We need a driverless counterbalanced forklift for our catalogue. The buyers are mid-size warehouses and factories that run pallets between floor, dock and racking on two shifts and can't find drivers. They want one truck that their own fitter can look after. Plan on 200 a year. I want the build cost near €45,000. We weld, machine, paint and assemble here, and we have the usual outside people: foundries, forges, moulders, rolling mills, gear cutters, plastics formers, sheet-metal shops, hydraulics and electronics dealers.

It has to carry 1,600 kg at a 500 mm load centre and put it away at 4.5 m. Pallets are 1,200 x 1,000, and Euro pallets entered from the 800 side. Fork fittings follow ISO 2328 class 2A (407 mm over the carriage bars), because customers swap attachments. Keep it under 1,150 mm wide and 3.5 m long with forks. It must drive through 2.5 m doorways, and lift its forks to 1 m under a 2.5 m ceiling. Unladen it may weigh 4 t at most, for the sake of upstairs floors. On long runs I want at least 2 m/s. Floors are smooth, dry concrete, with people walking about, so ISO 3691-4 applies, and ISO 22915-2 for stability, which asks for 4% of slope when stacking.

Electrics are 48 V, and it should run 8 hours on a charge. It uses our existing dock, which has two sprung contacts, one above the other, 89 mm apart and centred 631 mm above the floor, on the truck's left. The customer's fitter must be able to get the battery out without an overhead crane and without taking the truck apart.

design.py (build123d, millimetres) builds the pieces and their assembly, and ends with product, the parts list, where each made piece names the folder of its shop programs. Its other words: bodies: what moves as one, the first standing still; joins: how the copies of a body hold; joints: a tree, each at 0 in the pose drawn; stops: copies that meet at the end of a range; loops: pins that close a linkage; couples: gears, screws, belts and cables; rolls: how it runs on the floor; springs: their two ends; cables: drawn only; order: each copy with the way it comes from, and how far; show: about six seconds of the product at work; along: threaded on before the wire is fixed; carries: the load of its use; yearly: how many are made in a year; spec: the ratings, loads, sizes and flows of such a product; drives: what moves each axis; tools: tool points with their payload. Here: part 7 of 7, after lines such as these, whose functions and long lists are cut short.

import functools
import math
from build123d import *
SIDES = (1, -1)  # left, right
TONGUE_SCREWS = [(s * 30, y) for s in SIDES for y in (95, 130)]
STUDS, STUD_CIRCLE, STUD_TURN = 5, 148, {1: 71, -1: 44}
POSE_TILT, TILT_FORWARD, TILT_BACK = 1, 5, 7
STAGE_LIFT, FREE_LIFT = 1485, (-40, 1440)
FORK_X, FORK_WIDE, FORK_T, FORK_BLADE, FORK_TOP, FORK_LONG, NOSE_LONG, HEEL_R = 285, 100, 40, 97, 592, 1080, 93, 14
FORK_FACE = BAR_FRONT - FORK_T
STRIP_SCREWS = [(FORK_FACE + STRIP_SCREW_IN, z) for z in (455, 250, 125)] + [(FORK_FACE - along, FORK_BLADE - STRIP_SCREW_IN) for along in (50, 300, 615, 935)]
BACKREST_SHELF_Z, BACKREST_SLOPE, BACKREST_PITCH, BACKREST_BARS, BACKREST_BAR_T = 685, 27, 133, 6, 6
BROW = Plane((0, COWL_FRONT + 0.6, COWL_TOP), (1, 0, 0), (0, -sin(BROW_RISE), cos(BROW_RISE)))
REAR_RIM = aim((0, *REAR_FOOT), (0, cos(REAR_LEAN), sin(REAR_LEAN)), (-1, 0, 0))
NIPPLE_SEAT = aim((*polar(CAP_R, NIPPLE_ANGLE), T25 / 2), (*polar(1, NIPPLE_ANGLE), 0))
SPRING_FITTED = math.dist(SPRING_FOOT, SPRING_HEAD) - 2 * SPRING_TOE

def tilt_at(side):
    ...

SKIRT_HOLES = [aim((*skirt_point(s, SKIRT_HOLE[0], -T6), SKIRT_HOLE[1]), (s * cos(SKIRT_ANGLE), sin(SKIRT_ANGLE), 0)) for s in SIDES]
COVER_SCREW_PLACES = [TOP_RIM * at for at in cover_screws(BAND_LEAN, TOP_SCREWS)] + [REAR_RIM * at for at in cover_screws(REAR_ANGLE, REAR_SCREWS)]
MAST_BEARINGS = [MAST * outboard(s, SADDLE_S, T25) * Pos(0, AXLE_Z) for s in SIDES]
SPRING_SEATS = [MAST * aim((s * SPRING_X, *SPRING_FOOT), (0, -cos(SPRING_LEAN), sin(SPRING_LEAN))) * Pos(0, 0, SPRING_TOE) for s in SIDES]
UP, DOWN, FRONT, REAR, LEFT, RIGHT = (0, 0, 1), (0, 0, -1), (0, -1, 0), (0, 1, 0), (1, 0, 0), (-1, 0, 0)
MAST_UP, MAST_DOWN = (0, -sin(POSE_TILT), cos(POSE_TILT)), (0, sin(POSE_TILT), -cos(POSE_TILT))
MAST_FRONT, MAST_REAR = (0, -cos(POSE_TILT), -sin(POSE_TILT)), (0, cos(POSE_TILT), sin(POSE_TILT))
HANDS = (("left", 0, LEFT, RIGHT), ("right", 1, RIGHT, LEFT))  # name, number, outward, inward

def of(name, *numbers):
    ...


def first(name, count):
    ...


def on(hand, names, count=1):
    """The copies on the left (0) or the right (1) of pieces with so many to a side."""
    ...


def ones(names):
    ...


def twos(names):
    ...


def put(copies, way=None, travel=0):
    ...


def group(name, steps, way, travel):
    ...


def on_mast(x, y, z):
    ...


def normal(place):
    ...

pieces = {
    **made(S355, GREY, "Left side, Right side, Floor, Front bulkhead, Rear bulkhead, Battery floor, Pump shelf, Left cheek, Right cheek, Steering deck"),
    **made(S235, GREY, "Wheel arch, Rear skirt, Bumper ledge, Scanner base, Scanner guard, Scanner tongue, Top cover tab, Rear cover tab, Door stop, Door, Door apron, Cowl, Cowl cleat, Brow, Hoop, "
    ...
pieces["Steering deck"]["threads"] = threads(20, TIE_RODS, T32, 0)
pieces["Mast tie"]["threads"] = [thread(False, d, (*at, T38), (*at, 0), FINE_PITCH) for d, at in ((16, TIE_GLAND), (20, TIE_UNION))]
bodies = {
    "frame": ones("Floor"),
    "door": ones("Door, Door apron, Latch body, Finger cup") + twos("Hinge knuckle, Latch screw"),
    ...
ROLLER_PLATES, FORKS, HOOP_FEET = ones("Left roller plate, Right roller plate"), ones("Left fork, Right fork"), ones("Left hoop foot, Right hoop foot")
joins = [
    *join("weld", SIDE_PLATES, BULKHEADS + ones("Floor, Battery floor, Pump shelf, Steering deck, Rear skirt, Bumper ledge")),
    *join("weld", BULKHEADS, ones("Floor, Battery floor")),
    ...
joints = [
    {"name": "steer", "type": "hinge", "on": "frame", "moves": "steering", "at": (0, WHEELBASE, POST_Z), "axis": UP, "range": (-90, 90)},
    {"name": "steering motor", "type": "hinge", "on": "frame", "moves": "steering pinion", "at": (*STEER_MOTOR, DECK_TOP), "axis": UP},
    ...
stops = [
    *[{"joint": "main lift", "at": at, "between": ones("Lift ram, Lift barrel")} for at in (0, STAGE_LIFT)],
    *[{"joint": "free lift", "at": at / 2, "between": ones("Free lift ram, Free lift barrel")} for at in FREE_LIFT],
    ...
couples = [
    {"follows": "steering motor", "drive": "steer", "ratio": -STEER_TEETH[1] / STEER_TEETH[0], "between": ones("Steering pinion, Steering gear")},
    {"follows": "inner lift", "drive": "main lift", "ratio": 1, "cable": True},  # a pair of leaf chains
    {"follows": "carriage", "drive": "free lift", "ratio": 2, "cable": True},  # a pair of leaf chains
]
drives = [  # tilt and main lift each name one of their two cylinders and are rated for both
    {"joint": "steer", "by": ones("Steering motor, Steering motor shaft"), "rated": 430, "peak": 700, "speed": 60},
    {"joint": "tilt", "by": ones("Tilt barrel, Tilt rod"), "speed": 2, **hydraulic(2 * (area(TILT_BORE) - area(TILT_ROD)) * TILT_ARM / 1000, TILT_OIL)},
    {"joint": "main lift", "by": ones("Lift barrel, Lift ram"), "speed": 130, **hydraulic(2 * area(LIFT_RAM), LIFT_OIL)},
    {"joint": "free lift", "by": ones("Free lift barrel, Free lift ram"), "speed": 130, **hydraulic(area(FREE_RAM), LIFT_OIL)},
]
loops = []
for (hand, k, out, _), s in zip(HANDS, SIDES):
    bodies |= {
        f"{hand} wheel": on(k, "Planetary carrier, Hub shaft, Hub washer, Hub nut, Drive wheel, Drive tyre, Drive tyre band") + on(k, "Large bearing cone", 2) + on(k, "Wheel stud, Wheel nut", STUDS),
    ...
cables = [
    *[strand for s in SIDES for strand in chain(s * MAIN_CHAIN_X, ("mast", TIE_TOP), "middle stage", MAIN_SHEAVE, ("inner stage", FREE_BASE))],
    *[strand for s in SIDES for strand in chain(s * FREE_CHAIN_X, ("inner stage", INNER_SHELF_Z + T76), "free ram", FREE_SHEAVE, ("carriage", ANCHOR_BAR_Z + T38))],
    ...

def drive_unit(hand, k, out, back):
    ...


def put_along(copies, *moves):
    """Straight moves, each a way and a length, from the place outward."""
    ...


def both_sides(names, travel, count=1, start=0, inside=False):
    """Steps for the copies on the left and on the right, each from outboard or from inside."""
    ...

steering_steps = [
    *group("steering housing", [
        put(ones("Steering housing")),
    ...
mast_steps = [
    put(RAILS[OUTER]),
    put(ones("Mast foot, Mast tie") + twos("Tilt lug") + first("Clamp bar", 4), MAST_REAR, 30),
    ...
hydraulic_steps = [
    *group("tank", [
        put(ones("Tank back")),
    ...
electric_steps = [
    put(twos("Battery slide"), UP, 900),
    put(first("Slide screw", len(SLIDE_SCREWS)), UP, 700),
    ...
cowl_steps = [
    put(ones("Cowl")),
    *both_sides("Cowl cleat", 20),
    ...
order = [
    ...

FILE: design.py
    put_along(ones("Latch body, Latch slider"), (LEFT, 100), (UP, 400)),
    put(twos("Latch screw"), RIGHT, 20),
    *[put([f"Skirt grommet-{k + 1}"], normal(at), 20) for k, at in enumerate(SKIRT_HOLES)],
    put(twos("Deck bush"), UP, 40),
    *[put_along(on(k, "Tilt bush"), (out, 40), (UP, 110), (FRONT, 500)) for _, k, out, _ in HANDS],
    *steering_steps,
    *hydraulic_steps,
    *[step for hand in HANDS for step in drive_unit(*hand)],
    put(ones("Axle strut"), FRONT, 100),
    *both_sides("Strut screw", 250),
    *[put(on(k, "Tilt barrel, Tilt rod, Tilt rod end"), normal(tilt_at(s)), 450) for k, s in enumerate(SIDES)],
    *[put_along(on(k, "Short pin"), (out, 70), (UP, 110), (FRONT, 500)) for _, k, out, _ in HANDS],
    *[put_along(on(k, "Circlip"), (back, 22), (UP, 160), (FRONT, 500)) for _, k, _, back in HANDS],
    *electric_steps,
    *group("cowl", cowl_steps, UP, 450),
    *both_sides("Cowl screw", 30),
    *[put_along(on(k, "Cleat screw"), (back, 60), (REAR, 300), (UP, 750)) for _, k, _, back in HANDS],
    *group("mast", mast_steps, FRONT, 400),
    *[step for hand, k, out, _ in HANDS for step in group(f"{hand} mast cap", [
        put(on(k, "Mast cap")),
        put(on(k, "Grease nipple"), normal(MAST_BEARINGS[k] * NIPPLE_SEAT), 15),
    ], out, 230)],
    *[put_along(on(k, "Mast cap screw", 2), (MAST_REAR, 100), (out, 260)) for _, k, out, _ in HANDS],
    *both_sides("Short pin", 70, start=2),
    *[put_along(on(2 + k, "Circlip"), (back, 10), (UP, 110), (out, 350)) for _, k, out, back in HANDS],
    *[step for hand, k, out, back in HANDS for step in group(f"{hand} wheel", [put(on(k, "Drive wheel")), put(on(k, "Drive tyre, Drive tyre band"), back, 170)], out, 180)],
    *both_sides("Wheel nut", 30, STUDS),
    *group("front scanner", [
        put(ones("Scanner tongue")),
        put(of("Scanner housing", 3) + of("Scanner head", 3), UP, 20),
        put(of("Scanner screw", 5, 6), UP, 110),
    ], DOWN, 200),
    put(first("Tongue screw", len(TONGUE_SCREWS)), DOWN, 30),
    *[step for hand, k, out, back in HANDS for step in group(f"{hand} fork", [
        put(FORKS[k:k + 1]),
        put(ones(f"{hand.title()} fork nose"), MAST_FRONT, 20),
        put(on(k, "Tip sensor"), MAST_DOWN, 40),
        put(on(k, "Nose screw", 2), MAST_UP, 30),
        put(on(k, "Strip spacer"), back, 20),
        *group(f"{hand} strip cover", [put(on(k, "Strip cover")), put(on(k, "Strip lip"), out, 20)], back, 20),
        put(on(k, "Strip screw", len(STRIP_SCREWS)), back, 35),
    ], out, 280)],
    put(twos("Latch pin"), MAST_UP, 60),
    *group("backrest", [
        put(ones("Backrest rim")),
        put(ones("Backrest shelf") + twos("Backrest tab"), MAST_FRONT, 70),
        put(first("Backrest bar", BACKREST_BARS), MAST_FRONT, 70),
    ], MAST_FRONT, 100),
    put(first("Backrest bolt", 4), MAST_FRONT, 50),
    *group("top cover", [put(ones("Top cover")), put(twos("Corner panel"), DOWN, 120)], BROW.y_dir, 400),
    put(ones("Rear cover"), normal(REAR_RIM), 260),
    *[put([f"Cover screw-{n + 1}"], normal(at), 20) for n, at in enumerate(COVER_SCREW_PLACES)],
]

product = {
    "name": "Driverless counterbalanced forklift 1.6 t",
    "yearly": 200,
    "pieces": pieces,
    "bodies": bodies,
    "joins": joins,
    "joints": joints,
    "stops": stops,
    "loops": loops,
    "couples": couples,
    "springs": [{"copy": copy, "from": ["carriage", tuple(at.position)], "to": ["hood", tuple((at * Pos(0, 0, SPRING_FITTED)).position)]}
                for copy, at in zip(twos("Hood spring"), SPRING_SEATS)],
    "drives": drives,
    "tools": [{"on": "Left fork-1", "at": on_mast(0, FORK_FACE - 500, FORK_BLADE), "payload_kg": 1600}],
    "rolls": {"along": FRONT, "driven_by": "left drive",  # both front wheels are driven
              "wheels": [[f"{hand} {joint}", *on(k, tyre_name)] for joint, tyre_name in (("drive", "Drive tyre"), ("rear wheel", "Rear tyre")) for hand, k, _, _ in HANDS]},
    "cables": cables,
    "order": order,
    "carries": [{"on": FORKS, "newtons": 15700}],
    "show": [
        {"move": {"left drive": 250, "right drive": 250}, "seconds": 1.2},
        {"move": {"free lift": 120, "tilt": -6}, "seconds": 0.8},
        {"move": {"steer": 60, "left drive": 200, "right drive": 120}, "seconds": 1},
        {"move": {"tilt": -POSE_TILT, "steer": 0}, "seconds": 0.6},
        {"move": {"free lift": FREE_LIFT[1] / 2}, "seconds": 1.1},
        {"move": {"main lift": 1200}, "seconds": 1.6},
    ],
    "spec": {"grams": 3_200_000, "volts": 48, "run_hours": 8},
}
